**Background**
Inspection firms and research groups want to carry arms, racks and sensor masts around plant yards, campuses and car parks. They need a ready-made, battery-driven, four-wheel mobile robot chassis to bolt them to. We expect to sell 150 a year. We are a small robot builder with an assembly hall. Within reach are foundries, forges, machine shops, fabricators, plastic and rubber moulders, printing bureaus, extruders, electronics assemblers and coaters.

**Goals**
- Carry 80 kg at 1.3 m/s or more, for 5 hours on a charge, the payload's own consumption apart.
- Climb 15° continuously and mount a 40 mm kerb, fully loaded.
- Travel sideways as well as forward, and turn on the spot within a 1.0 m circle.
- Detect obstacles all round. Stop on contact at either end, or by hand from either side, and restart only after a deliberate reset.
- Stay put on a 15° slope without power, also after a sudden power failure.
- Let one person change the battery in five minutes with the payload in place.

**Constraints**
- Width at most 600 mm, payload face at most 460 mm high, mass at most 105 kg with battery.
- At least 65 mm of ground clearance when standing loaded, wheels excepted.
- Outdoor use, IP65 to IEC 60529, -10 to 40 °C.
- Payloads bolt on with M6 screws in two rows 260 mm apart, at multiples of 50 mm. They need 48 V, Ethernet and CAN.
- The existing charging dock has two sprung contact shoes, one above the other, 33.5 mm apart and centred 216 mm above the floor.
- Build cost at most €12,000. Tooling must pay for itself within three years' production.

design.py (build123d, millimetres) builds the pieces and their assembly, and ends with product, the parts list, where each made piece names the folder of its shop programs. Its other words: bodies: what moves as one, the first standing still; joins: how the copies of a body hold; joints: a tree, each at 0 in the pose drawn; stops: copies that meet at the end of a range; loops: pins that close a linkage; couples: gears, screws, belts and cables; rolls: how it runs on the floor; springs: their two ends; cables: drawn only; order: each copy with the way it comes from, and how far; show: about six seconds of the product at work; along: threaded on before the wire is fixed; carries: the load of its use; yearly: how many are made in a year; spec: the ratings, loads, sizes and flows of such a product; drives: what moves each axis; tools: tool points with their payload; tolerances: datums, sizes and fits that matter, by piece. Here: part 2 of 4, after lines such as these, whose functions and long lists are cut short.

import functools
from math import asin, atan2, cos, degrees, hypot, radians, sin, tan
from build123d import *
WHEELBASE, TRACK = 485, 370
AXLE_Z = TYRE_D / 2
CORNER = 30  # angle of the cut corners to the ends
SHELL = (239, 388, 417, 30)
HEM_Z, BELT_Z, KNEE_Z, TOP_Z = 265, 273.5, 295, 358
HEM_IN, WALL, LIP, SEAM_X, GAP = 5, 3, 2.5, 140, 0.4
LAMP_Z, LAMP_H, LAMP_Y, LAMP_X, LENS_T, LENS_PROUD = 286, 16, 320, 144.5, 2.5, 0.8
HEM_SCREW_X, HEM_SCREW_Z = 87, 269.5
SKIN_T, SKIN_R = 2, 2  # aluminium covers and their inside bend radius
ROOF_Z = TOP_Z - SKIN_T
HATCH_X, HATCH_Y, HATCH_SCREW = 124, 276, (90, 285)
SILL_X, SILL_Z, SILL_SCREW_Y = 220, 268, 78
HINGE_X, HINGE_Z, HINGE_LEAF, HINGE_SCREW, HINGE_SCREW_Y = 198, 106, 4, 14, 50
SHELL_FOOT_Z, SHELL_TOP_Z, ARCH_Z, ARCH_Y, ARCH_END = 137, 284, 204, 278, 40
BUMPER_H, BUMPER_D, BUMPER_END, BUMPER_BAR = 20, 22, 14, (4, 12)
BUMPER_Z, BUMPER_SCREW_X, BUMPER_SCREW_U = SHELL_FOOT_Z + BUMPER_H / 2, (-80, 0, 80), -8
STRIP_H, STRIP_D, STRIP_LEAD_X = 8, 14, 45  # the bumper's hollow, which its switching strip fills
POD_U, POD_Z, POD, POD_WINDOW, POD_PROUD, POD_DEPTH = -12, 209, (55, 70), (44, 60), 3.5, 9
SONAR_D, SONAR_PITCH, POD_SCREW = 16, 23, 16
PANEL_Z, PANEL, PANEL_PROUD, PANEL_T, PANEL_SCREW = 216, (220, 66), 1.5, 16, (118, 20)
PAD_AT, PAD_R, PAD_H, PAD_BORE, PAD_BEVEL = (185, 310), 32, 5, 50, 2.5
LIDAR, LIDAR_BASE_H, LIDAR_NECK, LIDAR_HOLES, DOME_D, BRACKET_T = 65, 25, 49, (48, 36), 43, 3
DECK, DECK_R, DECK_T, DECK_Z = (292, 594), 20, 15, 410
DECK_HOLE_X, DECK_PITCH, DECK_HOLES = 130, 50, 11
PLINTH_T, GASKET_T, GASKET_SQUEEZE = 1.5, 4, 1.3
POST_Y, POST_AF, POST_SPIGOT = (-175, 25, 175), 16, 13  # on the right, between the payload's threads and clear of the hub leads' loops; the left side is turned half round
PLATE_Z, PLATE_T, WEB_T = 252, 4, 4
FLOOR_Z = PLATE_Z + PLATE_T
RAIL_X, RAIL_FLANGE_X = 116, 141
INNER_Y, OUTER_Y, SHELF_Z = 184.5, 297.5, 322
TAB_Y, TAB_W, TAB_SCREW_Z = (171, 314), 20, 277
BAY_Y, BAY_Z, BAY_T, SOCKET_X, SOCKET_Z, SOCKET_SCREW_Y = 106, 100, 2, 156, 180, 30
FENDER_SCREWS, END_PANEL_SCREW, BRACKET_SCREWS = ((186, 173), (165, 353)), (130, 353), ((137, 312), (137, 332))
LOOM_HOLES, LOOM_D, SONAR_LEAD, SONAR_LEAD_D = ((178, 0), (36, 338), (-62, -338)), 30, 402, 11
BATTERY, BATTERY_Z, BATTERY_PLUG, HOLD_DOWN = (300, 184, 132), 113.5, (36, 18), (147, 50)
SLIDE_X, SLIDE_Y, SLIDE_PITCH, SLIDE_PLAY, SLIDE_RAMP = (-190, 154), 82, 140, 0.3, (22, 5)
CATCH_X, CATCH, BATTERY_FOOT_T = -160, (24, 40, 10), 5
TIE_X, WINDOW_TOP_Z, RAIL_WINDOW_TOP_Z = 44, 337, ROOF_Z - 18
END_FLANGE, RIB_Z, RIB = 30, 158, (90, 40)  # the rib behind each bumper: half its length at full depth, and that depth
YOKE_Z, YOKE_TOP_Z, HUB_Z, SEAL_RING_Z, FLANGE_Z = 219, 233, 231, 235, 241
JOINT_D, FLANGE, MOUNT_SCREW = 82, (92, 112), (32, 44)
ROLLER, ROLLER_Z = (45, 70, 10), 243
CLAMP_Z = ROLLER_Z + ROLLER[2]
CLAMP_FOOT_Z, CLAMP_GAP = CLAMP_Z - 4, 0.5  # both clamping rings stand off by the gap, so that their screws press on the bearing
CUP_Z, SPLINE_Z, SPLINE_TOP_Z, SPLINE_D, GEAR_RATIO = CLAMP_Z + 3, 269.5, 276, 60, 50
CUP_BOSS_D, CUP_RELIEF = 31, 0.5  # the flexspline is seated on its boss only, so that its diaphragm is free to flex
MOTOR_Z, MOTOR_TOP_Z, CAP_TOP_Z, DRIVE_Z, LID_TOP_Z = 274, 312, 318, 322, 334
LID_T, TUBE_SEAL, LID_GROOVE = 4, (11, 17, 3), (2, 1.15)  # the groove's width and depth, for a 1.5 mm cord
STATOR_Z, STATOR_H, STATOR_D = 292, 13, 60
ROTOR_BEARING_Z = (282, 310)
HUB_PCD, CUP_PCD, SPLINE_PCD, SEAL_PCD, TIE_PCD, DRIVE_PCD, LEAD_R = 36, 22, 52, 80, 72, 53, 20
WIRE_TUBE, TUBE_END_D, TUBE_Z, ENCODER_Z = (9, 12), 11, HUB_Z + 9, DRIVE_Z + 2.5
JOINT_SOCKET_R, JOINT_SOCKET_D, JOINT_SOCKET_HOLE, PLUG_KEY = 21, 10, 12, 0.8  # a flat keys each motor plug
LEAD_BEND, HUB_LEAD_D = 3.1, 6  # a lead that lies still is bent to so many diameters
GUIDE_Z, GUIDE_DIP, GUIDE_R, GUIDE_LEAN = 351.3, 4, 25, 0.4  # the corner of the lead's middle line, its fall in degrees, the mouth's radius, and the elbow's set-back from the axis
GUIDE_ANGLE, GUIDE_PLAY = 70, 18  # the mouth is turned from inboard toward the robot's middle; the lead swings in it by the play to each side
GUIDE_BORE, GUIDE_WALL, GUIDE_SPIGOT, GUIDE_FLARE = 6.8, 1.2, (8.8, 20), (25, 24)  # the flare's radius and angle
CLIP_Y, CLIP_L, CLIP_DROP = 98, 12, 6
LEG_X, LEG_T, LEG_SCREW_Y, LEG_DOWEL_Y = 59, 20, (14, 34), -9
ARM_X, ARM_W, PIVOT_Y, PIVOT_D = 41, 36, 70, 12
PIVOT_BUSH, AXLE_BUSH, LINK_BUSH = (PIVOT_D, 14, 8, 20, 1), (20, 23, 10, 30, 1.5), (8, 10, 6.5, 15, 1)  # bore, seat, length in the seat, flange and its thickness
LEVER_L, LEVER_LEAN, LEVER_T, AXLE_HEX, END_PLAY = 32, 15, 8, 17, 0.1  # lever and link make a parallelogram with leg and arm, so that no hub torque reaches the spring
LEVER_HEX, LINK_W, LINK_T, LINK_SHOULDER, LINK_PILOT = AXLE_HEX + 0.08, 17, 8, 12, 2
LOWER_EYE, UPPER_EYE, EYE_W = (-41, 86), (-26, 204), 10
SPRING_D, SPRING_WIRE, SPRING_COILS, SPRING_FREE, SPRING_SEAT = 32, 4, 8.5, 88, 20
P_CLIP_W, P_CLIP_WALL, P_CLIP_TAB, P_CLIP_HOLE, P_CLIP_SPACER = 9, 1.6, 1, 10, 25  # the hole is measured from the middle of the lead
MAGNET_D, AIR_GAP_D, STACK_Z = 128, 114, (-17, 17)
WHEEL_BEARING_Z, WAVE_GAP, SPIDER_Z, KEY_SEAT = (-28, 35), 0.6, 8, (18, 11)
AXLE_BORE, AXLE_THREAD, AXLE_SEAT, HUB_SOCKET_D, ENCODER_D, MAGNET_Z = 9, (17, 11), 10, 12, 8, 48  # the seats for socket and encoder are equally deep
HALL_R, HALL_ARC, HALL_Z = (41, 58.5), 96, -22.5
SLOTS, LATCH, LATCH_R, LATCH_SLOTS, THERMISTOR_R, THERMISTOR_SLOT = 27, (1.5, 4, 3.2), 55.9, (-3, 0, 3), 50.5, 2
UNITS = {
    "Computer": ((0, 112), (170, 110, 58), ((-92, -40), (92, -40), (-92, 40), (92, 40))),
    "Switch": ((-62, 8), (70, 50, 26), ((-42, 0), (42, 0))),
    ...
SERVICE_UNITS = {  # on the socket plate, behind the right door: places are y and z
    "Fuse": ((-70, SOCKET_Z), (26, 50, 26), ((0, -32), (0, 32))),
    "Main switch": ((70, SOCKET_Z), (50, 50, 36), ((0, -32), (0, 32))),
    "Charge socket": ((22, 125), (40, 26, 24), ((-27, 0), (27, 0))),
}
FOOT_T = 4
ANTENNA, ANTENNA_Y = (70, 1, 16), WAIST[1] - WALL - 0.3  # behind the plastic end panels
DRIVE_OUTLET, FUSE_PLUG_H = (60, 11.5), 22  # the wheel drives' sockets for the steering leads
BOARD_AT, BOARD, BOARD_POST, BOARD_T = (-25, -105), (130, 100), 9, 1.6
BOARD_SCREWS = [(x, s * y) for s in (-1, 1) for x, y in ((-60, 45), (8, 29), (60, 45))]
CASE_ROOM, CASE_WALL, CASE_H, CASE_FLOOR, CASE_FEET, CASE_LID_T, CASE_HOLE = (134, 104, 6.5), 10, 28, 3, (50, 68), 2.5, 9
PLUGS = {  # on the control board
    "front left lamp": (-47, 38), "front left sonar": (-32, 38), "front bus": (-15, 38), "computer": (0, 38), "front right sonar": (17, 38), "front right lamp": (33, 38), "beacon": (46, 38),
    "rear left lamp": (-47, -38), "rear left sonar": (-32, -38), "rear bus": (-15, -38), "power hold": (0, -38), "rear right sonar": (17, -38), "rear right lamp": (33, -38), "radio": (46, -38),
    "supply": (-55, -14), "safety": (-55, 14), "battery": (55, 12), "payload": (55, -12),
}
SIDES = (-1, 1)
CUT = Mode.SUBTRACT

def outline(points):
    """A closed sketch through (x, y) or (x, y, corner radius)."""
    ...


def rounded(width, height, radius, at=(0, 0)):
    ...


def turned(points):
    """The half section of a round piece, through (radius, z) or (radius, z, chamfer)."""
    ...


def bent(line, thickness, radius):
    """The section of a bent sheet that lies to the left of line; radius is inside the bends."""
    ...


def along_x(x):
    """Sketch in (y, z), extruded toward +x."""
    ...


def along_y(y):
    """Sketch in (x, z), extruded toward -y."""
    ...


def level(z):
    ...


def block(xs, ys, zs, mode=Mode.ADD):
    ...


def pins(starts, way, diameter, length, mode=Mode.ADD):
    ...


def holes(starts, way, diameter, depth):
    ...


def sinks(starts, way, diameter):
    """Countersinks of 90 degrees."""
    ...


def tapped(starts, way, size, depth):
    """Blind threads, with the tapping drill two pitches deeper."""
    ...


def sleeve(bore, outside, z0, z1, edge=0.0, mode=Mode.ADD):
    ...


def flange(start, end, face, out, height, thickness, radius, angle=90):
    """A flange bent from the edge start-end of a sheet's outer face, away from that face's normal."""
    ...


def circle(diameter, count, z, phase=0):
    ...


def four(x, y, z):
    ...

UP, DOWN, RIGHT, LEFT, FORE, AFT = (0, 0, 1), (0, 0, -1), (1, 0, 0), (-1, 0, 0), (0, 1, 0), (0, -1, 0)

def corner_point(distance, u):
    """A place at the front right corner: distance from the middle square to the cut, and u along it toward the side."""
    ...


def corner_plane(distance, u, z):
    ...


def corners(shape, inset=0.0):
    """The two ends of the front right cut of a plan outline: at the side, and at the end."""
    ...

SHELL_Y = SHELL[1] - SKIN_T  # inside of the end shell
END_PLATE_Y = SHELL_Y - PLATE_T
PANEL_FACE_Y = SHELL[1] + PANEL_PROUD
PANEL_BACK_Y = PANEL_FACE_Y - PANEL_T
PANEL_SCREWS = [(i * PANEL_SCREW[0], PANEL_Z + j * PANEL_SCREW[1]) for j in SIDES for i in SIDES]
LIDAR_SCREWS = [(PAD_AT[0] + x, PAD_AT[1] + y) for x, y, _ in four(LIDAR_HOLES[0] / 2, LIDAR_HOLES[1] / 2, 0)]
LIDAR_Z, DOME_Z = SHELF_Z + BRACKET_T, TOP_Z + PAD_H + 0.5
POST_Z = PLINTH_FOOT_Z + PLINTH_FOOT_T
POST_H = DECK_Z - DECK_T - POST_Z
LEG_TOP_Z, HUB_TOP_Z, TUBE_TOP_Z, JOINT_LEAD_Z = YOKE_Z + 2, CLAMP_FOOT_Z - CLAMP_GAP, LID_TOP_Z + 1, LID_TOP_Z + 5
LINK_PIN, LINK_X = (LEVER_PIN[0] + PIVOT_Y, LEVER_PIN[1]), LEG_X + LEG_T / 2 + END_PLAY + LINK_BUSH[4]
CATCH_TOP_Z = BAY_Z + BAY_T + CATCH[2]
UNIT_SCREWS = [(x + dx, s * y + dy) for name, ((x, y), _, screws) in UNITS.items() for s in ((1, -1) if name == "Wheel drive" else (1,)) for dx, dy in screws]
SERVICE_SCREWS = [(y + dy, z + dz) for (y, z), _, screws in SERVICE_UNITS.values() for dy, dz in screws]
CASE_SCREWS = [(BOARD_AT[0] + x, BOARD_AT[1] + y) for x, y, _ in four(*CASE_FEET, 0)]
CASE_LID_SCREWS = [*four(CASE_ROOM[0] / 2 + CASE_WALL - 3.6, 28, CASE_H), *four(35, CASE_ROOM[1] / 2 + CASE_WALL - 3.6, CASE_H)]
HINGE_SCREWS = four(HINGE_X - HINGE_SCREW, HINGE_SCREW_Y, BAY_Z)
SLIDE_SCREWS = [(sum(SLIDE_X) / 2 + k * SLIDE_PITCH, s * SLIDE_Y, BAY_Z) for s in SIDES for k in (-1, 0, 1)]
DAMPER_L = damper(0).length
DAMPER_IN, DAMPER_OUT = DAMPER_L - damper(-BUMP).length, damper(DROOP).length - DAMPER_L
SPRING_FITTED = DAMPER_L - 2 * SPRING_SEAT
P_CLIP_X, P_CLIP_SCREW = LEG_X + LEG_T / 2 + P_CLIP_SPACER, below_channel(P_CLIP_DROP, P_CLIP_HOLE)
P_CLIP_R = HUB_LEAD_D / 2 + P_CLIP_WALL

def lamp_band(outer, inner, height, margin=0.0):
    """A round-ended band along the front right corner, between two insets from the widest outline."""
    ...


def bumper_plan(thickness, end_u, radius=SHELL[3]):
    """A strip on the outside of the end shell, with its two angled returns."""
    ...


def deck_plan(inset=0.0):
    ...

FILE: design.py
def make_output_hub():
    seat, top, bore = ROLLER[0] / 2, HUB_TOP_Z, TUBE_END_D / 2 - 0.01
    with BuildPart() as hub:
        outside = [(11.5, HUB_Z), (25, HUB_Z, 0.6), (25, ROLLER_Z), (seat, ROLLER_Z), (seat, top, 0.5)]
        revolve(turned([*outside, (bore, top, 0.15), (bore, TUBE_Z - 0.5)]), Axis.Z)
        tapped(circle(HUB_PCD, 4, HUB_Z, 45), UP, 6, 12)
        tapped(circle(CUP_PCD, 6, top), DOWN, 4, 7.2)
        holes([(-HUB_PCD / 2, 0, HUB_Z)], UP, 3.98, 6)
    return hub.part


def make_wire_tube():
    """Its foot is pressed into the output hub up to the shoulder; the upper shoulder carries the output's encoder ring."""
    bore, outside, end = WIRE_TUBE[0] / 2, WIRE_TUBE[1] / 2, TUBE_END_D / 2
    with BuildPart() as tube:
        revolve(turned([(bore, TUBE_Z), (end, TUBE_Z, 0.4), (end, HUB_TOP_Z), (outside, HUB_TOP_Z), (outside, ENCODER_Z), (end, ENCODER_Z), (end, TUBE_TOP_Z, 0.5), (bore, TUBE_TOP_Z)]), Axis.Z)
    return tube.part


def guide_elbow(offset):
    """The section under the middle line of the hub lead in its guide, with that line moved outward by offset."""
    x, z, run = -GUIDE_LEAN - offset, GUIDE_Z + offset * tan(radians(45 + GUIDE_DIP / 2)), 2 * GUIDE_R
    return Plane.XZ * outline([(x, DRIVE_Z), (x, z, LEAD_BEND * HUB_LEAD_D + offset), (x + run, z - run * tan(radians(GUIDE_DIP))), (x + run, DRIVE_Z)])


def guide_room(wall, foot):
    """The room that the lead sweeps in its guide, with a wall round it: a fan with flared cheeks, between a hood and a floor."""
    half, (flare_r, flare) = GUIDE_BORE / 2 + wall, GUIDE_FLARE
    knee = Vector(GUIDE_R - wall * tan(radians(flare / 2)), half).rotate(Axis.Z, GUIDE_PLAY)
    tip = knee + Vector(10, 0).rotate(Axis.Z, GUIDE_PLAY + flare)
    fan = [(-half / sin(radians(GUIDE_PLAY)), 0, half), (knee.X, -knee.Y, flare_r - wall), (tip.X, -tip.Y), (tip.X, tip.Y), (knee.X, knee.Y, flare_r - wall)]
    with BuildPart() as room:
        extrude(level(foot) * outline(fan), ROOF_Z - foot)
        extrude(guide_elbow(half), GUIDE_R, both=True, mode=Mode.INTERSECT)
        revolve(guide_elbow(-half), Axis.Z, mode=CUT)
    return room.part


def make_lead_guide():
    """Its spigot is bonded in the wire tube. It turns with the leg, and swings the hub lead's loop with its mouth, toward +x."""
    spigot, foot, collar = GUIDE_SPIGOT[0] / 2, TUBE_TOP_Z - GUIDE_SPIGOT[1], TUBE_TOP_Z + 1.5
    with BuildPart() as guide:
        add(guide_room(GUIDE_WALL, TUBE_TOP_Z))
        pins([(0, 0, TUBE_TOP_Z)], UP, 2 * GUIDE_R, ROOF_Z - TUBE_TOP_Z, Mode.INTERSECT)
        revolve(turned([(0, foot), (spigot, foot, 0.3), (spigot, TUBE_TOP_Z), (TUBE_END_D / 2, TUBE_TOP_Z), (TUBE_END_D / 2, collar), (0, collar)]), Axis.Z)
        add(guide_room(0, LID_TOP_Z), mode=CUT)
        holes([(0, 0, foot)], UP, GUIDE_BORE, GUIDE_SPIGOT[1])
    return guide.part


def make_clamp_ring():
    """Its boss is centred in the output bearing, and its spigot centres the flexspline."""
    boss, pad, relief = ROLLER[0] / 2 - 0.01, CUP_BOSS_D / 2, CUP_Z - CUP_RELIEF
    with BuildPart() as ring:
        revolve(turned([(6.1, CLAMP_FOOT_Z, 0.3), (boss, CLAMP_FOOT_Z, 0.5), (boss, CLAMP_Z), (27, CLAMP_Z), (27, relief, 0.3), (pad, relief), (pad, CUP_Z, 0.2), (7.99, CUP_Z), (7.99, CUP_Z + 3, 0.4), (6.1, CUP_Z + 3)]), Axis.Z)
        holes(circle(CUP_PCD, 6, CLAMP_FOOT_Z), UP, 4.2, CUP_Z - CLAMP_FOOT_Z)
    return ring.part


def make_motor_housing():
    """The pilot on the circular spline and the seat of the lower, floating bearing are bored from below in one chucking."""
    wall, bore, seat, pilot = JOINT_D / 2, STATOR_D / 2, ROTOR_BEARING_Z[0], SPLINE_D / 2 + 0.003
    with BuildPart() as housing:
        outside = [(pilot, MOTOR_Z, 0.5), (wall, MOTOR_Z, 0.5), (wall, MOTOR_TOP_Z, 0.5), (bore + 0.02, MOTOR_TOP_Z, 0.5)]
        inside = [(bore + 0.02, STATOR_Z), (bore - 1.5, STATOR_Z), (bore - 1.5, seat + 5.5), (13.003, seat + 5.5, 0.4), (13.003, seat - 2, 0.4), (pilot, seat - 2)]
        revolve(turned(outside + inside), Axis.Z)
        holes(circle(TIE_PCD, 4, MOTOR_Z, 45), UP, 4.5, 50)
    return housing.part


def make_motor_cap():
    wall, spigot, seat = JOINT_D / 2, STATOR_D / 2, ROTOR_BEARING_Z[1]
    with BuildPart() as cap:
        outside = [(13.012, seat, 0.4), (spigot + 0.01, seat, 0.4), (spigot + 0.01, MOTOR_TOP_Z), (wall, MOTOR_TOP_Z, 0.5), (wall, CAP_TOP_Z, 0.5), (spigot - 0.05, CAP_TOP_Z), (spigot - 0.05, DRIVE_Z, 0.4)]
        revolve(turned([*outside, (23.5, DRIVE_Z), (23.5, CAP_TOP_Z), (11.5, CAP_TOP_Z), (11.5, seat + 5), (13.012, seat + 5)]), Axis.Z)
        holes(circle(TIE_PCD, 4, MOTOR_TOP_Z, 45), UP, 4.5, 6)
        sleeve(2 * spigot - 0.1, 2 * spigot - 0.1 + 2 * LID_GROOVE[0], CAP_TOP_Z - LID_GROOVE[1], CAP_TOP_Z, mode=CUT)
        holes([(-LEAD_R, 0, seat)], UP, 5, 8)
        tapped(circle(DRIVE_PCD, 3, DRIVE_Z, 60), DOWN, 3, 6)
    return cap.part


def make_joint_lid():
    seat, shoulder, ceiling = TUBE_SEAL[1] / 2, LID_TOP_Z - TUBE_SEAL[2], LID_TOP_Z - LID_T
    with BuildPart() as lid:
        outside = [(30, CAP_TOP_Z, 0.3), (JOINT_D / 2, CAP_TOP_Z), (JOINT_D / 2, CAP_TOP_Z + 2), (32, CAP_TOP_Z + 2), (32, LID_TOP_Z, 0.8)]
        revolve(turned([*outside, (seat, LID_TOP_Z, 0.3), (seat, shoulder), (6.4, shoulder), (6.4, ceiling), (30, ceiling)]), Axis.Z)
        holes(circle(TIE_PCD, 4, CAP_TOP_Z, 45), UP, 4.5, 2)
        holes([(JOINT_SOCKET_R, 0, ceiling)], UP, JOINT_SOCKET_HOLE, LID_T)
    return lid.part


def make_rotor_shaft():
    low, high = ROTOR_BEARING_Z
    with BuildPart() as shaft:
        lower = [(6.5, SPLINE_Z), (8.015, SPLINE_Z, 0.4), (8.015, low - 0.5), (8.505, low + 0.3), (8.505, low + 5), (9.5, low + 5), (9.5, low + 6), (11, low + 6), (11, STATOR_Z - 1)]
        upper = [(9.48, STATOR_Z - 1), (9.48, high, 0.3), (8.505, high), (8.505, CAP_TOP_Z, 0.3), (7.98, CAP_TOP_Z), (7.98, CAP_TOP_Z + 3, 0.3), (6.5, CAP_TOP_Z + 3)]
        revolve(turned(lower + upper), Axis.Z)
    return shaft.part


def cable_channel():
    """The hub cable's channel under the yoke, and its window up to the hub, each with its depth."""
    return [(level(YOKE_Z) * rounded(90, 8, 4, (40, 0)), 10), (level(YOKE_Z) * rounded(24, 8, 4, (7, 0)), YOKE_TOP_Z - YOKE_Z)]


def make_yoke():
    with BuildPart() as yoke:
        extrude(level(YOKE_Z) * outline([(-32, -32, 30), (74, -32, 12), (74, 44, 8), (-32, 44, 40)]), YOKE_TOP_Z - YOKE_Z)
        extrude(level(YOKE_TOP_Z) * rounded(10, 10, 2, (52, 0)), 6)  # meets the stop screws past the range
        holes([(0, 0, HUB_Z)], UP, 50.04, 3)
        block((LEG_X - LEG_T / 2 - 0.05, LEG_X + LEG_T / 2 + 0.05), (-50, 50), (YOKE_Z, LEG_TOP_Z), CUT)
        for sketch, depth in cable_channel():
            extrude(sketch, depth, mode=CUT)
        holes(circle(HUB_PCD, 4, YOKE_Z, 45), UP, 6.6, 14)
        holes(circle(HUB_PCD, 4, YOKE_Z, 45), UP, 11, 6.5)
        holes([(LEG_X, y, YOKE_Z) for y in LEG_SCREW_Y], UP, 9, 14)
        holes([(LEG_X, y, YOKE_TOP_Z) for y in LEG_SCREW_Y], DOWN, 14, 5.5)
        holes([(-HUB_PCD / 2, 0, YOKE_Z), (LEG_X, LEG_DOWEL_Y, YOKE_Z)], UP, 4.03, 14)
    return yoke.part


def make_yoke_mirrored():
    with BuildPart() as yoke:
        add(mirror(make_yoke(), Plane.XZ, mode=Mode.PRIVATE))
    return yoke.part


def eye_slot(tip_y):
    return rounded(EYE_W + 0.6, 60, EYE_W, (LEG_X, tip_y - 30))


def fork():
    return rounded(LEG_T + 2 * (PIVOT_BUSH[4] + END_PLAY), 80, 6.5, (LEG_X, PIVOT_Y + 10))


def make_leg():
    face, foot = LEG_X - LEG_T / 2, AXLE_Z - 15
    head_y, head_z = UPPER_EYE[0] - 10, UPPER_EYE[1] - 10
    with BuildPart() as leg:
        shape = [(head_y, LEG_TOP_Z), (44, LEG_TOP_Z), (44, 166, 20), (PIVOT_Y + 15, 125, 30), (PIVOT_Y + 15, foot, 14), (PIVOT_Y - 15, foot, 14), (PIVOT_Y - 15, 118, 10), (14, 160, 20), (14, head_z, 12), (head_y, head_z, 9)]
        extrude(along_x(face) * outline(shape), LEG_T)
        extrude(eye_slot(UPPER_EYE[0] + 13), 300, mode=CUT)
        holes([(face, PIVOT_Y, AXLE_Z)], RIGHT, PIVOT_BUSH[1], LEG_T)
        holes([(face, *LINK_PIN), (face, *UPPER_EYE)], RIGHT, 8, LEG_T)
        holes([(face, *P_CLIP_SCREW)], RIGHT, 4, LEG_T)  # M4, right through for a left or right leg
        tapped([(LEG_X, y, LEG_TOP_Z) for y in LEG_SCREW_Y], DOWN, 8, 16)
        holes([(LEG_X, LEG_DOWEL_Y, LEG_TOP_Z)], DOWN, 3.98, 6)
    return leg.part


def make_arm():
    tail_y, tail_z = LOWER_EYE
    with BuildPart() as arm:
        shape = [(PIVOT_Y + 15, AXLE_Z - 15, 14), (PIVOT_Y + 15, AXLE_Z + 15, 14), (-18, AXLE_Z + 18, 14), (-18, tail_z + 10, 6.5), (tail_y - 10, tail_z + 10, 9.5), (tail_y - 10, tail_z - 10, 9.5), (0, tail_z - 10, 40)]
        extrude(along_x(ARM_X) * outline(shape), ARM_W)
        for s in SIDES:
            block((LEG_X + s * LEG_T / 2, LEG_X + s * ARM_W), (-60, -22), (60, 130), CUT)
        extrude(fork(), 130, mode=CUT)
        extrude(eye_slot(tail_y + 15), 130, mode=CUT)
        holes([(ARM_X, PIVOT_Y, AXLE_Z)], RIGHT, PIVOT_D - 0.03, ARM_W)
        holes([(ARM_X, 0, AXLE_Z)], RIGHT, AXLE_BUSH[1], ARM_W)
        holes([(ARM_X, *LOWER_EYE)], RIGHT, 8, ARM_W)
    return arm.part


def make_torque_lever(broached=True):
    with BuildPart() as lever:
        with BuildSketch() as blank:
            Circle(15)
            with Locations((LEVER_L, 0)):
                Circle(8)
            lean = degrees(asin((15 - 8) / LEVER_L))
            Polygon(*[(x + r * sin(radians(lean)), s * r * cos(radians(lean))) for x, r, s in ((0, 15, -1), (LEVER_L, 8, -1), (LEVER_L, 8, 1), (0, 15, 1))], align=None)
        extrude(blank.sketch, LEVER_T)
        holes([(0, 0, 0)], UP, AXLE_HEX, LEVER_T)
        if broached:
            hexagon(LEVER_HEX, 0, LEVER_T, CUT)
        holes([(LEVER_L, 0, 0)], UP, 6, LEVER_T)  # M6
        holes([(LEVER_L, 0, LEVER_T)], DOWN, LINK_BUSH[0], LINK_PILOT)
    return lever.part


def make_torque_link():
    with BuildPart() as link:
        extrude(rounded(PIVOT_Y + LINK_W, LINK_W, LINK_W, (PIVOT_Y / 2, 0)), LINK_T)
        holes([(x, 0, 0) for x in (0, PIVOT_Y)], UP, LINK_BUSH[1], LINK_T)
    return link.part


def make_spring():
    with BuildPart() as spring:
        sleeve(SPRING_D - 2 * SPRING_WIRE, SPRING_D, 0, SPRING_FITTED)
    return spring.part


# ======================================================================== frame


def window(plane, xs, zs, thickness):
    extrude(plane * rounded(xs[1] - xs[0], zs[1] - zs[0], 12, (sum(xs) / 2, sum(zs) / 2)), thickness, mode=CUT)


def make_chassis_plate():
    inside = SHELL[0] - SKIN_T
    side, end = corners(SHELL, 5)
    edge = [(0, 0), (205, 0), (205, SILL_SCREW_Y + 20), (222, SILL_SCREW_Y + 20), (222, TAB_Y[0] + 14), (side[0], TAB_Y[0] + 14), (side[0], TAB_Y[1] - 14), (222, TAB_Y[1] - 14), (222, TAB_Y[1] + 14), (side[0], TAB_Y[1] + 14), (*side, 18), (end[0] + (end[1] - END_PLATE_Y) / tan(radians(CORNER)), END_PLATE_Y), (0, END_PLATE_Y)]
    with BuildPart() as plate:
        extrude(level(PLATE_Z) * outline(edge), PLATE_T)
        for x, y, width in [*[(inside, y, TAB_W) for y in TAB_Y], (SILL_X, SILL_SCREW_Y, 30)]:
            block((200, x - 2 * PLATE_T), (y - width / 2, y + width / 2), (PLATE_Z, FLOOR_Z))
            flange((x, y - width / 2, PLATE_Z), (x, y + width / 2, PLATE_Z), DOWN, RIGHT, SHELL_TOP_Z + 1 - PLATE_Z, PLATE_T, PLATE_T)
            holes([(x, y, TAB_SCREW_Z)], LEFT, 4, PLATE_T)
        holes([(TRACK / 2, WHEELBASE / 2, PLATE_Z)], UP, JOINT_D + 0.5, PLATE_T)
        holes([(TRACK / 2 + x, WHEELBASE / 2 + y, z) for x, y, z in four(*MOUNT_SCREW, PLATE_Z)], UP, 6.6, PLATE_T)
        holes([(*corner_point(SONAR_LEAD, POD_U), PLATE_Z)], UP, SONAR_LEAD_D, PLATE_T)
        mirror(about=Plane.YZ)
        mirror(about=Plane.XZ)
        holes([(x, y, PLATE_Z) for x, y in LOOM_HOLES], UP, LOOM_D, PLATE_T)
        holes([(x, y, PLATE_Z) for x, y in UNIT_SCREWS + CASE_SCREWS], UP, 4, PLATE_T)
        holes([(HOLD_DOWN[0], s * HOLD_DOWN[1], PLATE_Z) for s in SIDES], UP, 6, PLATE_T)
    return plate.part


def make_rail():
    with BuildPart() as rail:
        extrude(along_y(0) * bent([(RAIL_FLANGE_X, ROOF_Z), (RAIL_X, ROOF_Z), (RAIL_X, FLOOR_Z)], WEB_T, WEB_T), OUTER_Y, both=True)
        for s in SIDES:
            for ys in ((15, 160), (203, 282)):
                window(along_x(RAIL_X), sorted(s * y for y in ys), (FLOOR_Z + 18, RAIL_WINDOW_TOP_Z), WEB_T)
            block((RAIL_X, RAIL_X + WEB_T), (s * (INNER_Y - 0.15), s * (INNER_Y + WEB_T + 0.15)), (FLOOR_Z, FLOOR_Z + 50), CUT)
        holes([(DECK_HOLE_X, y, ROOF_Z) for y in POST_Y], DOWN, 8.7, WEB_T)
    return rail.part


def bulkhead_web(y, top, shelf_x):
    """Half a cross plate: high between the rails, and lower under its shelf."""
    low = SHELF_Z - 2 * WEB_T
    edge = [(0, FLOOR_Z), (222, FLOOR_Z), (222, low), (shelf_x, low), (shelf_x, low - 3), (shelf_x - 4, low - 3), (shelf_x - 4, top), (0, top)]
    extrude(along_y(y + WEB_T) * outline(edge), WEB_T)
    window(along_y(y + WEB_T), (12, 108), (FLOOR_Z + 18, WINDOW_TOP_Z), WEB_T)


def make_inner_bulkhead():
    back, shelf_x = INNER_Y + WEB_T, 150
    with BuildPart() as bulkhead:
        bulkhead_web(INNER_Y, ROOF_Z - 7, shelf_x)
        flange((shelf_x, back, SHELF_Z), (222, back, SHELF_Z), FORE, UP, 26, WEB_T, WEB_T)
        block((RAIL_X - 0.15, RAIL_X + WEB_T + 0.15), (INNER_Y, back), (FLOOR_Z + 49.7, ROOF_Z), CUT)
        block((RAIL_X, shelf_x), (INNER_Y, back), (SHELF_Z, ROOF_Z), CUT)  # the hub lead's loop sweeps over here
        holes([(*FENDER_SCREWS[0], SHELF_Z)], DOWN, 4, WEB_T)
        mirror(about=Plane.YZ)
    return bulkhead.part


def make_outer_bulkhead():
    back = OUTER_Y + WEB_T
    with BuildPart() as bulkhead:
        bulkhead_web(OUTER_Y, ROOF_Z - 2 * WEB_T, 123)
        flange((0, back, ROOF_Z), (RAIL_X - 5, back, ROOF_Z), FORE, UP, back - HATCH_Y + 1, WEB_T, WEB_T)
        flange((123, OUTER_Y, SHELF_Z), (222, OUTER_Y, SHELF_Z), AFT, UP, 64, WEB_T, WEB_T)
        extrude(corner_plane(408, 0, SHELF_Z) * rounded(200, 20, 1), 50, mode=CUT)
        holes([(x, y, SHELF_Z) for x, y in (FENDER_SCREWS[1], END_PANEL_SCREW, *BRACKET_SCREWS)], DOWN, 4, WEB_T)
        holes([(*HATCH_SCREW, ROOF_Z)], DOWN, 4, WEB_T)
        mirror(about=Plane.YZ)
    return bulkhead.part


def make_end_plate():
    setback = 2 * PLATE_T
    with BuildPart() as plate:
        extrude(along_y(SHELL_Y) * outline([(0, SHELL_FOOT_Z), (SEAM_X - setback, SHELL_FOOT_Z), (SEAM_X - setback, PLATE_Z), (SEAM_X - setback - 4, PLATE_Z), (SEAM_X - setback - 4, SHELL_TOP_Z - 4, 6), (0, SHELL_TOP_Z - 4)]), PLATE_T)
        flange((SEAM_X, SHELL_Y, SHELL_FOOT_Z), (SEAM_X, SHELL_Y, PLATE_Z), FORE, RIGHT, END_FLANGE, PLATE_T, PLATE_T)  # welded to the chassis plate, for knocks on the bumper
        holes([(HEM_SCREW_X, SHELL_Y, HEM_SCREW_Z)], AFT, 3, PLATE_T)
        mirror(about=Plane.YZ)
        extrude(along_y(SHELL_Y) * rounded(PANEL[0] + 0.8, PANEL[1] + 0.8, 5.4, (0, PANEL_Z)), PLATE_T, mode=CUT)
        holes([(x, SHELL_Y, z) for x, z in PANEL_SCREWS], AFT, 4, PLATE_T)
        holes([(x, SHELL_Y, BUMPER_Z) for x in BUMPER_SCREW_X], AFT, 4.5, PLATE_T)
        holes([(STRIP_LEAD_X, SHELL_Y, BUMPER_Z)], AFT, 5, PLATE_T)
    return plate.part

def make_end_rib():
    """It spans the end plate's flanges behind the bumper, and keeps clear of the steered legs."""
    side = SEAM_X - PLATE_T
    half = [(side - 5, END_PLATE_Y), (side, END_PLATE_Y - 5), (side, SHELL_Y - END_FLANGE + 2), (RIB[0], END_PLATE_Y - RIB[1], 30)]
    with BuildPart() as rib:
        extrude(level(RIB_Z) * outline([*half, *[(-x, *rest) for x, *rest in half[::-1]]]), PLATE_T)
    return rib.part


def make_battery_bay():
    floor_x = HINGE_X - 8  # the open door hangs past this edge
    with BuildPart() as bay:
        extrude(along_x(0) * bent([(-BAY_Y, PLATE_Z), (-BAY_Y, BAY_Z), (BAY_Y, BAY_Z), (BAY_Y, PLATE_Z)], BAY_T, BAY_T), 221, both=True)
        for s in SIDES:
            extrude(along_y(0) * outline([(s * floor_x, 90), (s * floor_x, BAY_Z + 8), (s * 221, BAY_Z + 16), (s * 230, BAY_Z + 16), (s * 230, 90)]), 120, both=True, mode=CUT)
        holes(HINGE_SCREWS + SLIDE_SCREWS, UP, 4.5, BAY_T)
    return bay.part


def make_socket_plate():
    width, foot = BAY_Y - BAY_T, BAY_Z + BAY_T
    with BuildPart() as plate:
        extrude(along_x(SOCKET_X) * outline([(-width, PLATE_Z), (-width, foot + 6), (6 - width, foot), (width - 6, foot), (width, foot + 6), (width, PLATE_Z)]), WEB_T)
        extrude(along_x(SOCKET_X) * rounded(44.6, 26.6, 3, (0, SOCKET_Z)), WEB_T, mode=CUT)
        holes([(SOCKET_X, s * SOCKET_SCREW_Y, SOCKET_Z) for s in SIDES], RIGHT, 4, WEB_T)
        holes([(SOCKET_X, y, z) for y, z in SERVICE_SCREWS], RIGHT, 4, WEB_T)
    return plate.part


def make_battery_rail():
    """About its middle screw, with the guide lip toward +y. At both ends a ramp lifts the pack and a flare centres it, so one piece serves both sides."""
    half, guide, top = (SLIDE_X[1] - SLIDE_X[0]) / 2, BATTERY[1] / 2 + SLIDE_PLAY - SLIDE_Y, BATTERY_Z - BAY_Z - BAY_T
    run, drop = SLIDE_RAMP
    with BuildPart() as rail:
        extrude(along_y(19) * outline([(-half, 0), (half, 0), (half, top - drop), (half - run, top), (run - half, top), (-half, top - drop)]), 30)
        extrude(outline([(run - half, 19), (run - half, guide + drop), (2 * run - half, guide), (half - 2 * run, guide), (half - run, guide + drop), (half - run, 19)]), top + 8)
        holes([(k * SLIDE_PITCH, 0, 0) for k in (-1, 0, 1)], UP, 4, top)  # M4
    return rail.part


def make_battery_catch():
    with BuildPart() as catch:
        extrude(rounded(CATCH[0], CATCH[1], 4), CATCH[2])
        holes([(0, 0, 0)], UP, 6, CATCH[2])  # M6
    return catch.part


def make_lidar_bracket():
    (x, y), ear = PAD_AT, 8 - BRACKET_SCREWS[0][0]
    with BuildPart() as bracket:
        extrude(level(SHELF_Z) * outline([(ear, y - 6, 4), (34 - x, y - 6, 2), (34 - x, y - 25, 4), (-31 - x, y - 25, 4), (-31 - x, y + 29, 6), (ear, y + 29, 4)]), BRACKET_T)
        holes([(-x, y, SHELF_Z) for x, y in BRACKET_SCREWS], UP, 4.5, BRACKET_T)
        holes([(-x, y, SHELF_Z) for x, y in LIDAR_SCREWS], UP, 3.4, BRACKET_T)
        sinks([(-x, y, SHELF_Z) for x, y in LIDAR_SCREWS], UP, 6.8)
    return bracket.part


def make_deck_post():
    """Its spigot passes the plinth's foot and the top cover, and carries the payload straight to the rail."""
    seat = ROOF_Z - POST_Z
    with BuildPart() as post:
        with BuildSketch():
            RegularPolygon(POST_AF / 2, 6, major_radius=False)
        extrude(amount=POST_H)
        revolve(turned([(0, seat - 10), (3, seat - 10, 0.6), (3, seat - 2), (2.3, seat - 2), (2.3, seat), (POST_SPIGOT / 2, seat, 0.3), (POST_SPIGOT / 2, 0), (0, 0)]), Axis.Z)
        tapped([(0, 0, POST_H)], DOWN, 5, 12)
    return post.part


def make_deck_gasket():
    with BuildPart() as gasket:
        extrude(level(DECK_Z - DECK_T - GASKET_T) * (deck_plan(0.2) - deck_plan(5.5)), GASKET_T)
    return gasket.part


def make_control_board():
    with BuildPart() as board:
        extrude(rounded(*BOARD, 3), BOARD_T)
        holes([(x, y, 0) for x, y in BOARD_SCREWS], UP, 3.2, BOARD_T)
    return board.part


def case_plan(offset=0.0):
    """The room in the board's case, widened all round."""
    width, length, radius = CASE_ROOM
    return rounded(width + 2 * offset, length + 2 * offset, radius + offset)


CASE_CORD = CASE_WALL / 4  # from the room to the middle of the lid's O-ring


def make_board_case():
    width, length, radius = CASE_ROOM
    pad_x, pad_y = (size - 4 for size in BOARD_SCREWS[-1])
    corner = [(width / 2, pad_y, radius), (pad_x, pad_y, 4), (pad_x, length / 2, radius)]
    with BuildPart() as case:
        extrude(rounded(width + 2 * CASE_WALL, 2 * CASE_FEET[1] + 11, 10), FOOT_T)
        extrude(case_plan(CASE_WALL), CASE_H)
        extrude(level(BOARD_POST) * case_plan(), CASE_H, mode=CUT)
        extrude(level(CASE_FLOOR) * outline([(i * x, j * y, r) for i, j in ((1, 1), (-1, 1), (-1, -1), (1, -1)) for x, y, r in corner[:: i * j]]), BOARD_POST, mode=CUT)
        pins([(x, y, 0) for x, y in BOARD_SCREWS if abs(y) < pad_y], UP, 8, BOARD_POST)
        extrude(level(CASE_H) * (case_plan(CASE_CORD + LID_GROOVE[0] / 2) - case_plan(CASE_CORD - LID_GROOVE[0] / 2)), -LID_GROOVE[1], mode=CUT)
        tapped([(x, y, BOARD_POST) for x, y in BOARD_SCREWS], DOWN, 3, 5.5)
        tapped(CASE_LID_SCREWS, DOWN, 3, 8.5)
        holes(four(*CASE_FEET, 0), UP, 4.5, FOOT_T)
    return case.part


def make_case_lid():
    """A grommet stands over each plug of the board."""
    with BuildPart() as lid:
        extrude(level(CASE_H) * case_plan(CASE_WALL), CASE_LID_T)
        holes(CASE_LID_SCREWS, UP, 3.4, CASE_LID_T)
        holes([(x, y, CASE_H) for x, y in PLUGS.values()], UP, CASE_HOLE, CASE_LID_T)
    return lid.part


# ======================================================================== bought parts, drawn simply to their catalogue sizes


def hexagon(across_flats, z0, z1, mode=Mode.ADD):
    with BuildSketch() as sketch:
        RegularPolygon(across_flats / 2, 6, major_radius=False)
    extrude(level(z0) * sketch.sketch, z1 - z0, mode=mode)


@functools.cache
def make_screw(head, size, length):
    """Cap (ISO 4762), button (ISO 7380), countersunk (ISO 10642) or set (ISO 4026), with its hexagon socket."""
    r, across = size / 2, {3: 5.5, 4: 7, 5: 8.5, 6: 10, 8: 13}[size] / 2
    crown, top = {
        "cap": ([(r, 0), (across, 0), (across, size, size / 11)], size),
        "button": ([(r, 0), (0.95 * size, 0), (0.95 * size, 0.08 * size), (0.8 * size, 0.3 * size), (0.4 * size, 0.55 * size)], 0.55 * size),
        "countersunk": ([(r, -0.62 * size), (1.12 * size, 0)], 0),
        "set": ([(r, 0)], 0),
    }[head]
    key = {"cap": {3: 2.5, 4: 3, 5: 4, 6: 5, 8: 6}, "set": {6: 3}}.get(head, {3: 2, 4: 2.5})[size]
    with BuildPart() as screw:
        revolve(turned([(0, -length), (r, -length, 0.11 * size), *crown, (0, top)]), Axis.Z)
        hexagon(key, top - (0.55 if head in ("cap", "set") else 0.35) * size, top, CUT)
    return screw.part


def make_tapping_screw():
    with BuildPart() as screw:
        revolve(turned([(0, -9.5), (0.3, -9.5), (1.45, -7.2), (1.45, 0), (2.75, 0), (2.75, 1.4), (1.8, 2.4), (0, 2.4)]), Axis.Z)
        block((-1.4, 1.4), (-0.35, 0.35), (1.1, 3), CUT)
        block((-0.35, 0.35), (-1.4, 1.4), (1.1, 3), CUT)
    return screw.part


def make_shoulder_screw(length):
    with BuildPart() as screw:
        revolve(turned([(0, -length - 11), (3, -length - 11, 0.6), (3, -length), (3.99, -length, 0.3), (3.99, 0), (6.5, 0), (6.5, 5.5, 0.5), (0, 5.5)]), Axis.Z)
        hexagon(4, 2.2, 5.5, CUT)
    return screw.part


def make_thumb_screw():
    with BuildPart() as screw:
        revolve(turned([(0, -12), (3, -12, 0.6), (3, 0), (6, 0), (6, 10), (12, 10, 0.5), (12, 15, 0.5), (0, 15)]), Axis.Z)
    return screw.part


def make_nut(size, across_flats, height, collar=0.0):
    with BuildPart() as nut:
        hexagon(across_flats, 0, height)
        if collar:
            pins([(0, 0, height)], UP, 0.93 * across_flats, collar)
        holes([(0, 0, 0)], UP, size, height + collar)
    return nut.part


def make_ring(bore, outside, width, edge=0.0):
    """A washer, standoff, seal, encoder ring or one ring of a bearing, standing on z = 0."""
    with BuildPart() as ring:
        sleeve(bore, outside, 0, width, edge)
    return ring.part


def make_pin(diameter, length, edge=0.4):
    with BuildPart() as pin:
        revolve(turned([(0, 0), (diameter / 2, 0, edge), (diameter / 2, length, edge), (0, length)]), Axis.Z)
    return pin.part


def make_axle_nut():
    with BuildPart() as nut:
        sleeve(AXLE_THREAD[0], 28, 0, 6.2, 0.3)
        sleeve(AXLE_THREAD[0], 24, 6.2, 8.7)
        with PolarLocations(14, 4):
            Box(4, 4, 13, mode=CUT)
    return nut.part


def make_clinch_nut():
    with BuildPart() as nut:
        sleeve(6, 11, 0, 4)
        sleeve(6, 8.7, -0.9, 0)
    return nut.part


def make_bush(bore, seat, length, collar, thickness):
    with BuildPart() as bush:
        revolve(turned([(bore / 2 + 0.025, -length), (seat / 2, -length, 0.4), (seat / 2, 0), (collar / 2, 0), (collar / 2, thickness), (bore / 2 + 0.025, thickness)]), Axis.Z)
    return bush.part


def make_grommet(hole, sheet=PLATE_T, wall=2.5, lip=2.0):
    """The membrane that the cables pierce is left out"""
    r = hole / 2
    with BuildPart() as grommet:
        revolve(turned([(r - wall, -1.5), (r + 0.2, -1.5), (r + 1, 0), (r, 0), (r, sheet), (r + lip, sheet), (r + lip, sheet + 1.5), (r - wall, sheet + 1.5)]), Axis.Z)
    return grommet.part


def make_hub_socket():
    """Along z, from the axle's inboard end."""
    r = HUB_SOCKET_D / 2
    with BuildPart() as socket:
        revolve(turned([(0, -AXLE_SEAT), (r, -AXLE_SEAT, 0.3), (r, 0), (r + 1, 0), (r + 1, 1), (r - 1.2, 1, 0.3), (r - 1.2, -7), (0, -7)]), Axis.Z)
        block((r - 1.2 - PLUG_KEY, r - 1), (-3, 3), (-7, 1))
    return socket.part


def make_angle_plug(nose, depth, body, boot, boot_d=9, crown=6):
    """Along z, from its socket's mouth; the lead leaves toward +x at the height boot, and the top stands crown above it."""
    with BuildPart() as plug:
        revolve(turned([(0, -depth), (nose / 2 + 0.02, -depth, 0.5), (nose / 2 + 0.02, 0), (body / 2, 0), (body / 2, boot + crown, 1.5), (0, boot + crown)]), Axis.Z)
        pins([(0, 0, boot)], RIGHT, boot_d, 16)
        block((nose / 2 - PLUG_KEY, nose), (-nose, nose), (-depth, 0), CUT)
    return plug.part


def make_fuse_plug():
    with BuildPart() as plug:
        revolve(turned([(0, -8), (6, -8, 0.6), (6, 0), (7.5, 0), (7.5, FUSE_PLUG_H, 2.5), (0, FUSE_PLUG_H)]), Axis.Z)
    return plug.part


def make_cable_bush(bore, outside, length):
    with BuildPart() as bush:
        revolve(turned([(bore / 2, -length), (outside / 2, -length, 0.2), (outside / 2, 0), (outside / 2 + 0.8, 0), (outside / 2 + 0.8, 1), (bore / 2, 1, 0.4)]), Axis.Z)
    return bush.part


def make_cable_tie():
    """Its clip is pushed on the upper edge of a bulkhead's window, and its loop carries the signal leads."""
    with BuildPart() as tie:
        extrude(along_y(0) * (rounded(22, 14, 2, (0, -7)) - rounded(19, 5.5, 1, (0, -9.75))), WEB_T / 2 + 2, both=True)
        for s in SIDES:
            block((-6, 6), (s * WEB_T / 2, s * (WEB_T / 2 + 2)), (0, 6))
    return tie.part


def make_lead_clip():
    """Its clip is pushed on the upper edge of a rail's window, and its tie is drawn tight on the hub lead, which runs along x."""
    with BuildPart() as clip:
        extrude(along_x(0) * rounded(14, 11, 2, (0, -5.5)), CLIP_L / 2, both=True)
        for s in SIDES:
            block((s * WEB_T / 2, s * (WEB_T / 2 + 2)), (-5, 5), (0, 6))
        holes([(-CLIP_L / 2, 0, -CLIP_DROP)], RIGHT, HUB_LEAD_D, CLIP_L)
    return clip.part


def make_p_clip():
    """About its screw, with its tabs on z = 0 and its loop beside the spacer. Its rubber lining grips the hub lead, which runs along y."""
    with BuildPart() as clip:
        pins([(0, 0, 0)], UP, P_CLIP_W, P_CLIP_TAB)
        block((0, P_CLIP_HOLE), (-P_CLIP_W / 2, P_CLIP_W / 2), (0, P_CLIP_TAB))
        pins([(P_CLIP_HOLE, -P_CLIP_W / 2, P_CLIP_TAB - P_CLIP_R)], FORE, 2 * P_CLIP_R, P_CLIP_W)
        holes([(P_CLIP_HOLE, -P_CLIP_W / 2, P_CLIP_TAB - P_CLIP_R)], FORE, HUB_LEAD_D, P_CLIP_W)
        holes([(0, 0, 0)], UP, 4.3, P_CLIP_TAB)
    return clip.part


def make_outlet():
    """Along z, from the plinth's outer face, with its cap on."""
    with BuildPart() as outlet:
        revolve(turned([(0, -16), (6, -16), (6, -9), (8, -9, 0.6), (8, 0), (10, 0), (10, 2.5, 0.5), (7.5, 2.5), (7.5, 9, 1), (0, 9)]), Axis.Z)
    return outlet.part


def make_push_button():
    """Along z, from the plinth's outer face."""
    with BuildPart() as button:
        revolve(turned([(0, -16), (6, -16), (6, -9), (8, -9, 0.6), (8, 0), (9.5, 0), (9.5, 2, 0.8), (6, 2), (6, 3, 0.4), (0, 3)]), Axis.Z)
    return button.part


def make_switching_strip():
    """It lies on the bumper's bar, and reaches the front of the hollow."""
    with BuildPart() as strip:
        extrude(level(BUMPER_Z) * bumper_plan(STRIP_D, BUMPER_END - 10), STRIP_H / 2 - 0.2, both=True)
        for radius in (SHELL[3], BUMPER_BAR[0]):
            extrude(level(BUMPER_Z) * bumper_plan(BUMPER_BAR[0], BUMPER_END, radius), STRIP_H, both=True, mode=CUT)
    return strip.part


def make_key():
    with BuildPart() as key:
        extrude(along_x(0) * rounded(6, 16, 3), 6)
    return key.part


def make_o_ring(inside, cord):
    with BuildPart() as ring:
        Torus((inside + cord) / 2, cord / 2)
    return ring.part


def make_case_o_ring():
    """As it lies in its groove."""
    path = case_plan(CASE_CORD).wire()
    with BuildPart() as ring:
        with BuildSketch(Plane(path @ 0, z_dir=path % 0)):
            Circle(0.75)
        sweep(path=path)
    return ring.part


def slot_turn(slot):
    return Rot(0, 0, slot * 360 / SLOTS)


def make_hall_latch():
    """Its leads are drawn up to the board, which they pass"""
    (thickness, width, height), low = LATCH, STACK_Z[0]
    with BuildPart() as latch:
        block((LATCH_R - thickness / 2, LATCH_R + thickness / 2), (-width / 2, width / 2), (low, low + height))
        for y in (-1.27, 0, 1.27):
            block((LATCH_R - 0.2, LATCH_R + 0.2), (y - 0.2, y + 0.2), (HALL_Z, low))
    return latch.part


def make_hub_stator():
    (low, high), tip = STACK_Z, AIR_GAP_D / 2
    with BuildPart() as stator:
        with BuildSketch(level(low)):
            Circle(39)
            with PolarLocations(47, SLOTS, 180):
                Rectangle(18, 4.6)
            with PolarLocations(tip - 1.1, SLOTS, 180):
                Rectangle(1.8, 10)
            Circle(34, mode=CUT)
        extrude(amount=high - low)
        with Locations(*[slot_turn(slot) * Pos(LATCH_R, 0, low) for slot in LATCH_SLOTS]):  # notches for the Hall latches
            Box(4, LATCH[1], 2 * LATCH[2], mode=CUT)
        sleeve(22, 69, SPIDER_Z, SPIDER_Z + 4)
        sleeve(22, 34, SPIDER_Z, SPIDER_Z + 20, 0.5)
        holes(circle(51, 4, SPIDER_Z, 45), UP, 13, 4)
        block((0, 13.8), (-3, 3), (SPIDER_Z, SPIDER_Z + 20), CUT)
        block((22, 34.5), (-8, 8), (SPIDER_Z - 14, SPIDER_Z))  # terminal block
    return stator.part


def make_hub_winding():
    low, high = STACK_Z
    middle = (low + high) / 2
    with BuildPart() as coil:
        extrude(along_x(40) * (rounded(9, 2 * (middle - HALL_Z), 3, (0, middle)) - rounded(4.8, high - low + 0.8, 0.3, (0, middle))), 12.5)
    with BuildPart() as winding:
        with PolarLocations(0, SLOTS, 180):
            add(coil.part)
        sleeve(76, 82, high + 1, high + 4)
    return winding.part


def make_magnet_ring():
    low, high = STACK_Z
    with BuildPart() as ring:
        with BuildSketch(level(low)):
            Circle(MAGNET_D / 2 - 0.03)
            Circle(AIR_GAP_D / 2 + 3.6, mode=CUT)
            with PolarLocations(AIR_GAP_D / 2 + 2.3, 30):
                Rectangle(3.4, 11)
        extrude(amount=high - low)
    return ring.part


def make_flexspline():
    with BuildPart() as cup:
        revolve(turned([(8, CUP_Z, 0.3), (21.5, CUP_Z, 1), (21.5, SPLINE_TOP_Z), (20.5, SPLINE_TOP_Z), (20.5, CUP_Z + 1.2), (CUP_BOSS_D / 2, CUP_Z + 1.2), (CUP_BOSS_D / 2, CUP_Z + 3), (8, CUP_Z + 3)]), Axis.Z)
        holes(circle(CUP_PCD, 6, CUP_Z), UP, 4.5, 3)
    return cup.part


def make_circular_spline():
    with BuildPart() as spline:
        sleeve(43.2, SPLINE_D, SPLINE_Z, SPLINE_TOP_Z, 0.3)
        holes(circle(SPLINE_PCD, 6, SPLINE_Z), UP, 3.4, 7)
    return spline.part


def make_wave_generator():
    top = ROTOR_BEARING_Z[0] - 0.5
    with BuildPart() as cam:
        revolve(turned([(8, SPLINE_Z + 0.5), (20.4, SPLINE_Z + 0.5, 0.5), (20.4, SPLINE_TOP_Z), (10.5, SPLINE_TOP_Z), (10.5, top), (8, top, 0.4)]), Axis.Z)
    return cam.part


def make_steering_stator():
    with BuildPart() as stator:
        sleeve(37.6, STATOR_D, STATOR_Z, STATOR_Z + STATOR_H, 0.3)
        with Locations((0, 0, STATOR_Z + STATOR_H / 2)), PolarLocations(23, 12):
            Box(7.5, 9, STATOR_H + 7)
    return stator.part


def make_steering_drive():
    with BuildPart() as drive:
        sleeve(14, 58, 0, 1.6)
        holes(circle(DRIVE_PCD, 3, 0, 60), UP, 3.2, 1.6)
        pins([(JOINT_SOCKET_R, 0, 1.6)], UP, JOINT_SOCKET_D, LID_TOP_Z + 1 - DRIVE_Z - 1.6)  # sealed socket for supply and bus, which stands through the lid
        holes([(JOINT_SOCKET_R, 0, LID_TOP_Z + 1 - DRIVE_Z)], DOWN, JOINT_SOCKET_D - 2, 8)
        block([JOINT_SOCKET_R + JOINT_SOCKET_D / 2 - x for x in (1 + PLUG_KEY, 0.7)], (-2.5, 2.5), [LID_TOP_Z + 1 - DRIVE_Z - z for z in (8, 0)])
        with Locations(*circle(40, 2, 2.6, 90)):
            Box(18, 6, 2)
        block((-17, -12.5), (-2.5, 2.5), (1.6, 4.6))  # encoder head
    return drive.part


def damper_eye(z, way):
    pins([(-EYE_W / 2, 0, z)], RIGHT, 16, EYE_W)
    block((-EYE_W / 2, EYE_W / 2), (-4.5, 4.5), (z, z + way * 14))
    holes([(-EYE_W / 2, 0, z)], RIGHT, 8.04, EYE_W)


def make_damper_body():
    gland = 22 + DAMPER_IN + DAMPER_OUT
    with BuildPart() as body:
        revolve(turned([(0, 13.5), (10, 13.5), (11, 14.5), (11, 64, 1), (4.04, 64), (4.04, gland), (7.05, gland), (7.05, 15.5), (0, 15.5)]), Axis.Z)
        damper_eye(0, 1)
    return body.part


def make_damper_rod():
    piston, buffer, seat = 16 + DAMPER_IN, 64 + DAMPER_IN, DAMPER_L - SPRING_SEAT
    with BuildPart() as rod:
        revolve(turned([(0, piston), (7, piston), (7, piston + 6), (4, piston + 6), (4, buffer), (8, buffer), (11, buffer + 4), (11, seat), (SPRING_D / 2 + 0.5, seat), (SPRING_D / 2 + 0.5, seat + 3), (8, seat + 4), (8, seat + 6.5), (0, seat + 6.5)]), Axis.Z)
        damper_eye(DAMPER_L, -1)
    return rod.part


def make_spring_collar():
    with BuildPart() as collar:
        sleeve(22, SPRING_D + 1, -3, 0, 0.3)
        holes(circle(SPRING_D + 1, 6, -3), UP, 3, 3)
    return collar.part


def make_lidar():
    neck = DOME_Z - LIDAR_Z
    with BuildPart() as lidar:
        extrude(rounded(LIDAR, LIDAR, 9), LIDAR_BASE_H)
        revolve(turned([(0, LIDAR_BASE_H), (LIDAR_NECK / 2, LIDAR_BASE_H), (LIDAR_NECK / 2, neck, 1), (0, neck)]), Axis.Z)
        holes(four(LIDAR_HOLES[0] / 2, LIDAR_HOLES[1] / 2, 0), UP, 3, 7)
        pins([(LIDAR / 2, 0, 14)], RIGHT, 12, 8)  # M12 socket
    return lidar.part


def make_dome(wall=0.0):
    with BuildPart() as dome:
        Sphere(DOME_D / 2)
        if wall:
            Sphere(DOME_D / 2 - wall, mode=CUT)
        block((-40, 40), (-40, 40), (-60, 0), CUT)
    return dome.part


def make_beacon():
    with BuildPart() as beacon:
        revolve(turned([(0, -8), (PAD_BORE / 2 - 0.2, -8), (PAD_BORE / 2 - 0.2, DOME_Z - TOP_Z, 1), (0, DOME_Z - TOP_Z)]), Axis.Z)
        pins(circle(26, 4, DOME_Z - TOP_Z, 45), UP, 4, 2)
    return beacon.part


def make_led_strip():
    with BuildPart() as strip:
        add(lamp_band(LENS_T - LENS_PROUD, LENS_T - LENS_PROUD + 1.5, LAMP_H - 6))
    return strip.part


def make_antenna():
    width, thickness, height = ANTENNA
    with BuildPart() as antenna:
        extrude(along_y(ANTENNA_Y) * rounded(width, height, 2, (0, (BELT_Z + KNEE_Z) / 2)), thickness)
    return antenna.part


def make_sonar():
    with BuildPart() as sonar:
        extrude(level(-POD_DEPTH) * rounded(42, 48, 5), -3)
        extrude(level(-POD_DEPTH) * rounded(23, 48, 4), -11)
        pins([(0, s * SONAR_PITCH / 2, -POD_DEPTH) for s in SIDES], UP, SONAR_D, POD_DEPTH)
        holes([(s * POD_SCREW, 0, -POD_DEPTH) for s in SIDES], DOWN, 3.2, 3)
    return sonar.part


def make_camera(width, height, rise):
    z = PANEL_Z + rise
    with BuildPart() as camera:
        extrude(along_y(PANEL_FACE_Y - 0.5) * rounded(width, height, 6, (0, z)), 27)
        extrude(along_y(PANEL_BACK_Y) * rounded(width + 22, 12, 3, (0, z)), 3)
        holes([(s * (width / 2 + 6), PANEL_BACK_Y, z) for s in SIDES], AFT, 3.2, 3)
        holes([(x, PANEL_FACE_Y, z) for x in (14 - width / 2, 0, width / 2 - 14)], AFT, 12, 2)
    return camera.part


def make_stop_guard():
    """Two cheeks, just lower than the button, with a notch above and below for the fingers that twist it free."""
    with BuildPart() as guard:
        revolve(Plane.XZ * outline([(11.2, 0), (20.5, 0, 1), (21.5, 8, 20), (19.5, 22, 1.2), (16.5, 22, 1.2), (16.5, 2), (11.2, 2)]), Axis.Z)
        notch = [(9, 9, 8), (9, 22, 3), (14, 22), (14, 30)]
        extrude(along_x(0) * outline([*notch, *[(-y, *rest) for y, *rest in notch[::-1]]]), 30, both=True, mode=CUT)
    return guard.part


def make_stop_button():
    with BuildPart() as button:
        revolve(turned([(0, -12), (11, -12), (11, 2), (14, 2), (14, 7), (10, 8), (10, 17), (14.5, 18), (14.5, 23, 1.5), (10, 24.5), (0, 25)]), Axis.Z)
    return button.part


def make_stop_contacts():
    with BuildPart() as contacts:
        sleeve(22, 30, -13, -SKIN_T)
        block((-14, 14), (-15, 15), (-38, -13))
    return contacts.part


def make_lock_barrel():
    """Along z, from the door's outer face."""
    with BuildPart() as barrel:
        pins([(0, 0, 0)], DOWN, 19, 19.5)
        block((-20, 20), (-8, 8), (-20, 0), Mode.INTERSECT)
        revolve(turned([(0, 0), (14, 0), (14, 2, 0.6), (0, 2)]), Axis.Z)
        holes([(0, 0, 3)], DOWN, 12.1, 30)
        revolve(Rot(0, 0, -45) * turned([(0, -19.5), (7.5, -19.5), (7.5, -17), (0, -17)]), Axis.Z, 120, mode=CUT)
    return barrel.part


def make_lock_core():
    with BuildPart() as core:
        revolve(turned([(0, -20.5), (6, -20.5), (6, 2.1), (13, 2.1), (13, 4, 0.8), (0, 4)]), Axis.Z)
        revolve(Rot(0, 0, -45) * turned([(0, -19.4), (7.4, -19.4), (7.4, -17.1), (0, -17.1)]), Axis.Z, 30)  # quarter-turn stop
        block((-3, 3), (-3, 3), (-22.4, -20.5))
        holes([(0, 0, -22.4)], UP, 4, 8)
        block((-4, 4), (-0.8, 0.8), (1, 4), CUT)
    return core.part


def make_lock_cam():
    """Its leading wing is bent back, and draws the door in as it passes behind the sill."""
    with BuildPart() as cam:
        extrude(level(-22.5) * outline([(-8, -8, 7.5), (9, -8), (9, 1), (27, 1), (27, 8, 4), (-8, 8, 7.5)]), 2)
        extrude(along_x(11) * bent([(1, -20.5), (-1, -20.5), (-12, -23.4)], 2, 2), 16)
        block((-3.03, 3.03), (-3.03, 3.03), (-23, -20), CUT)
    return cam.part


def make_hinge_leaf(side):
    """side 1 lies on the door and -1 on the floor of the bay; the latter carries the pin."""
    low = BAY_Z + BAY_T
    with BuildPart() as leaf:
        block((HINGE_X + side * 4.5, HINGE_X + side * 22), (-65, 65), (low, low + HINGE_LEAF))
        for y in (-39, 13) if side > 0 else (-65, -13, 39):
            pins([(HINGE_X, y + 0.1, HINGE_Z)], FORE, 7.9, 25.8)
            block((HINGE_X, HINGE_X + side * 5), (y + 0.1, y + 25.9), (low + 0.1, low + HINGE_LEAF))
        pins([(HINGE_X, -64.9, HINGE_Z)], FORE, 4 + 0.08 * (side > 0), 129.8, CUT if side > 0 else Mode.ADD)
        holes([(HINGE_X + side * HINGE_SCREW, s * HINGE_SCREW_Y, low) for s in SIDES], UP, 4, HINGE_LEAF)
    return leaf.part


def make_battery():
    length, width, height = BATTERY
    end = SOCKET_X - length
    with BuildPart() as battery:
        extrude(along_x(end) * rounded(width, height, 4, (0, BATTERY_Z + height / 2)), length)
        extrude(along_x(SOCKET_X) * rounded(*BATTERY_PLUG, 3, (0, SOCKET_Z)), 14)  # plug
        chamfer(battery.edges().group_by(Axis.X)[-1], 1.5)
        extrude(level(SOCKET_Z + 5) * (rounded(70, 130, 14, (end - 10, 0)) - rounded(50, 106, 6, (end - 10, 0))), 20)  # handle
        toe = CATCH_X - CATCH[0] / 2
        extrude(along_y(0) * outline([(toe, CATCH_TOP_Z), (end - 4, CATCH_TOP_Z), (end, BATTERY_Z), (end + 6, BATTERY_Z), (end + 6, CATCH_TOP_Z + BATTERY_FOOT_T), (toe, CATCH_TOP_Z + BATTERY_FOOT_T)]), 25, both=True)  # foot, with a lead-in
        holes([(CATCH_X, 0, CATCH_TOP_Z)], UP, 7.5, BATTERY_FOOT_T)
    return battery.part


def make_battery_socket():
    """Its funnel and the plug's taper gather 3 mm. The insert, which floats 1.5 mm each way in the shell, is drawn as one with it"""
    width, height = (size + 0.4 for size in BATTERY_PLUG)
    back = SOCKET_X + WEB_T
    with BuildPart() as socket:
        extrude(along_x(SOCKET_X + 0.5) * rounded(44, 26, 3, (0, SOCKET_Z)), 26)
        extrude(along_x(back) * rounded(72, 30, 4, (0, SOCKET_Z)), FOOT_T)
        extrude(along_x(SOCKET_X) * rounded(width, height, 3, (0, SOCKET_Z)), 15, mode=CUT)
        loft([along_x(SOCKET_X + x) * rounded(width + 2 * flare, height + 2 * flare, 3 + flare, (0, SOCKET_Z)) for x, flare in ((0, 2.2), (5, 0))], mode=CUT)
        holes([(back, s * SOCKET_SCREW_Y, SOCKET_Z) for s in SIDES], RIGHT, 4.5, FOOT_T)
    return socket.part


def make_unit(name, fins=0, knob=0, cap=0, outlets=()):
    """An electrical unit with screw feet, standing on z = 0."""
    _, (width, length, height), screws = (UNITS | SERVICE_UNITS)[name]
    with BuildPart() as unit:
        extrude(rounded(width, length, 3), height)
        for x, y in screws:
            extrude(rounded(*((22, 14) if abs(x) > width / 2 else (14, 22)), 3, (x - 5 * (x > width / 2) + 5 * (x < -width / 2), y - 5 * (y > length / 2) + 5 * (y < -length / 2))), FOOT_T)
        holes([(x, y, 0) for x, y in screws], UP, 4.5, FOOT_T)
        if knob:
            pins([(0, 0, height)], UP, knob, 4)
            extrude(level(height) * rounded(9, knob - 2, 4.5), 15)
        if cap:
            pins([(0, 0, height)], UP, cap, 6)
        if outlets:
            holes([(x, y, height) for x, y in outlets], DOWN, 12, 9)
        if fins:
            with Locations((0, 0, height)), GridLocations(8, 1, fins, 1):
                Box(4, length - 40, 12, mode=CUT)
    return unit.part


# ======================================================================== places

HALF_TURN = Rot(0, 0, 180)
BOTH = [Location(), HALF_TURN]  # as drawn (front or right), and turned half round (rear or left)
CORNERS = ["front left", "front right", "rear left", "rear right"]
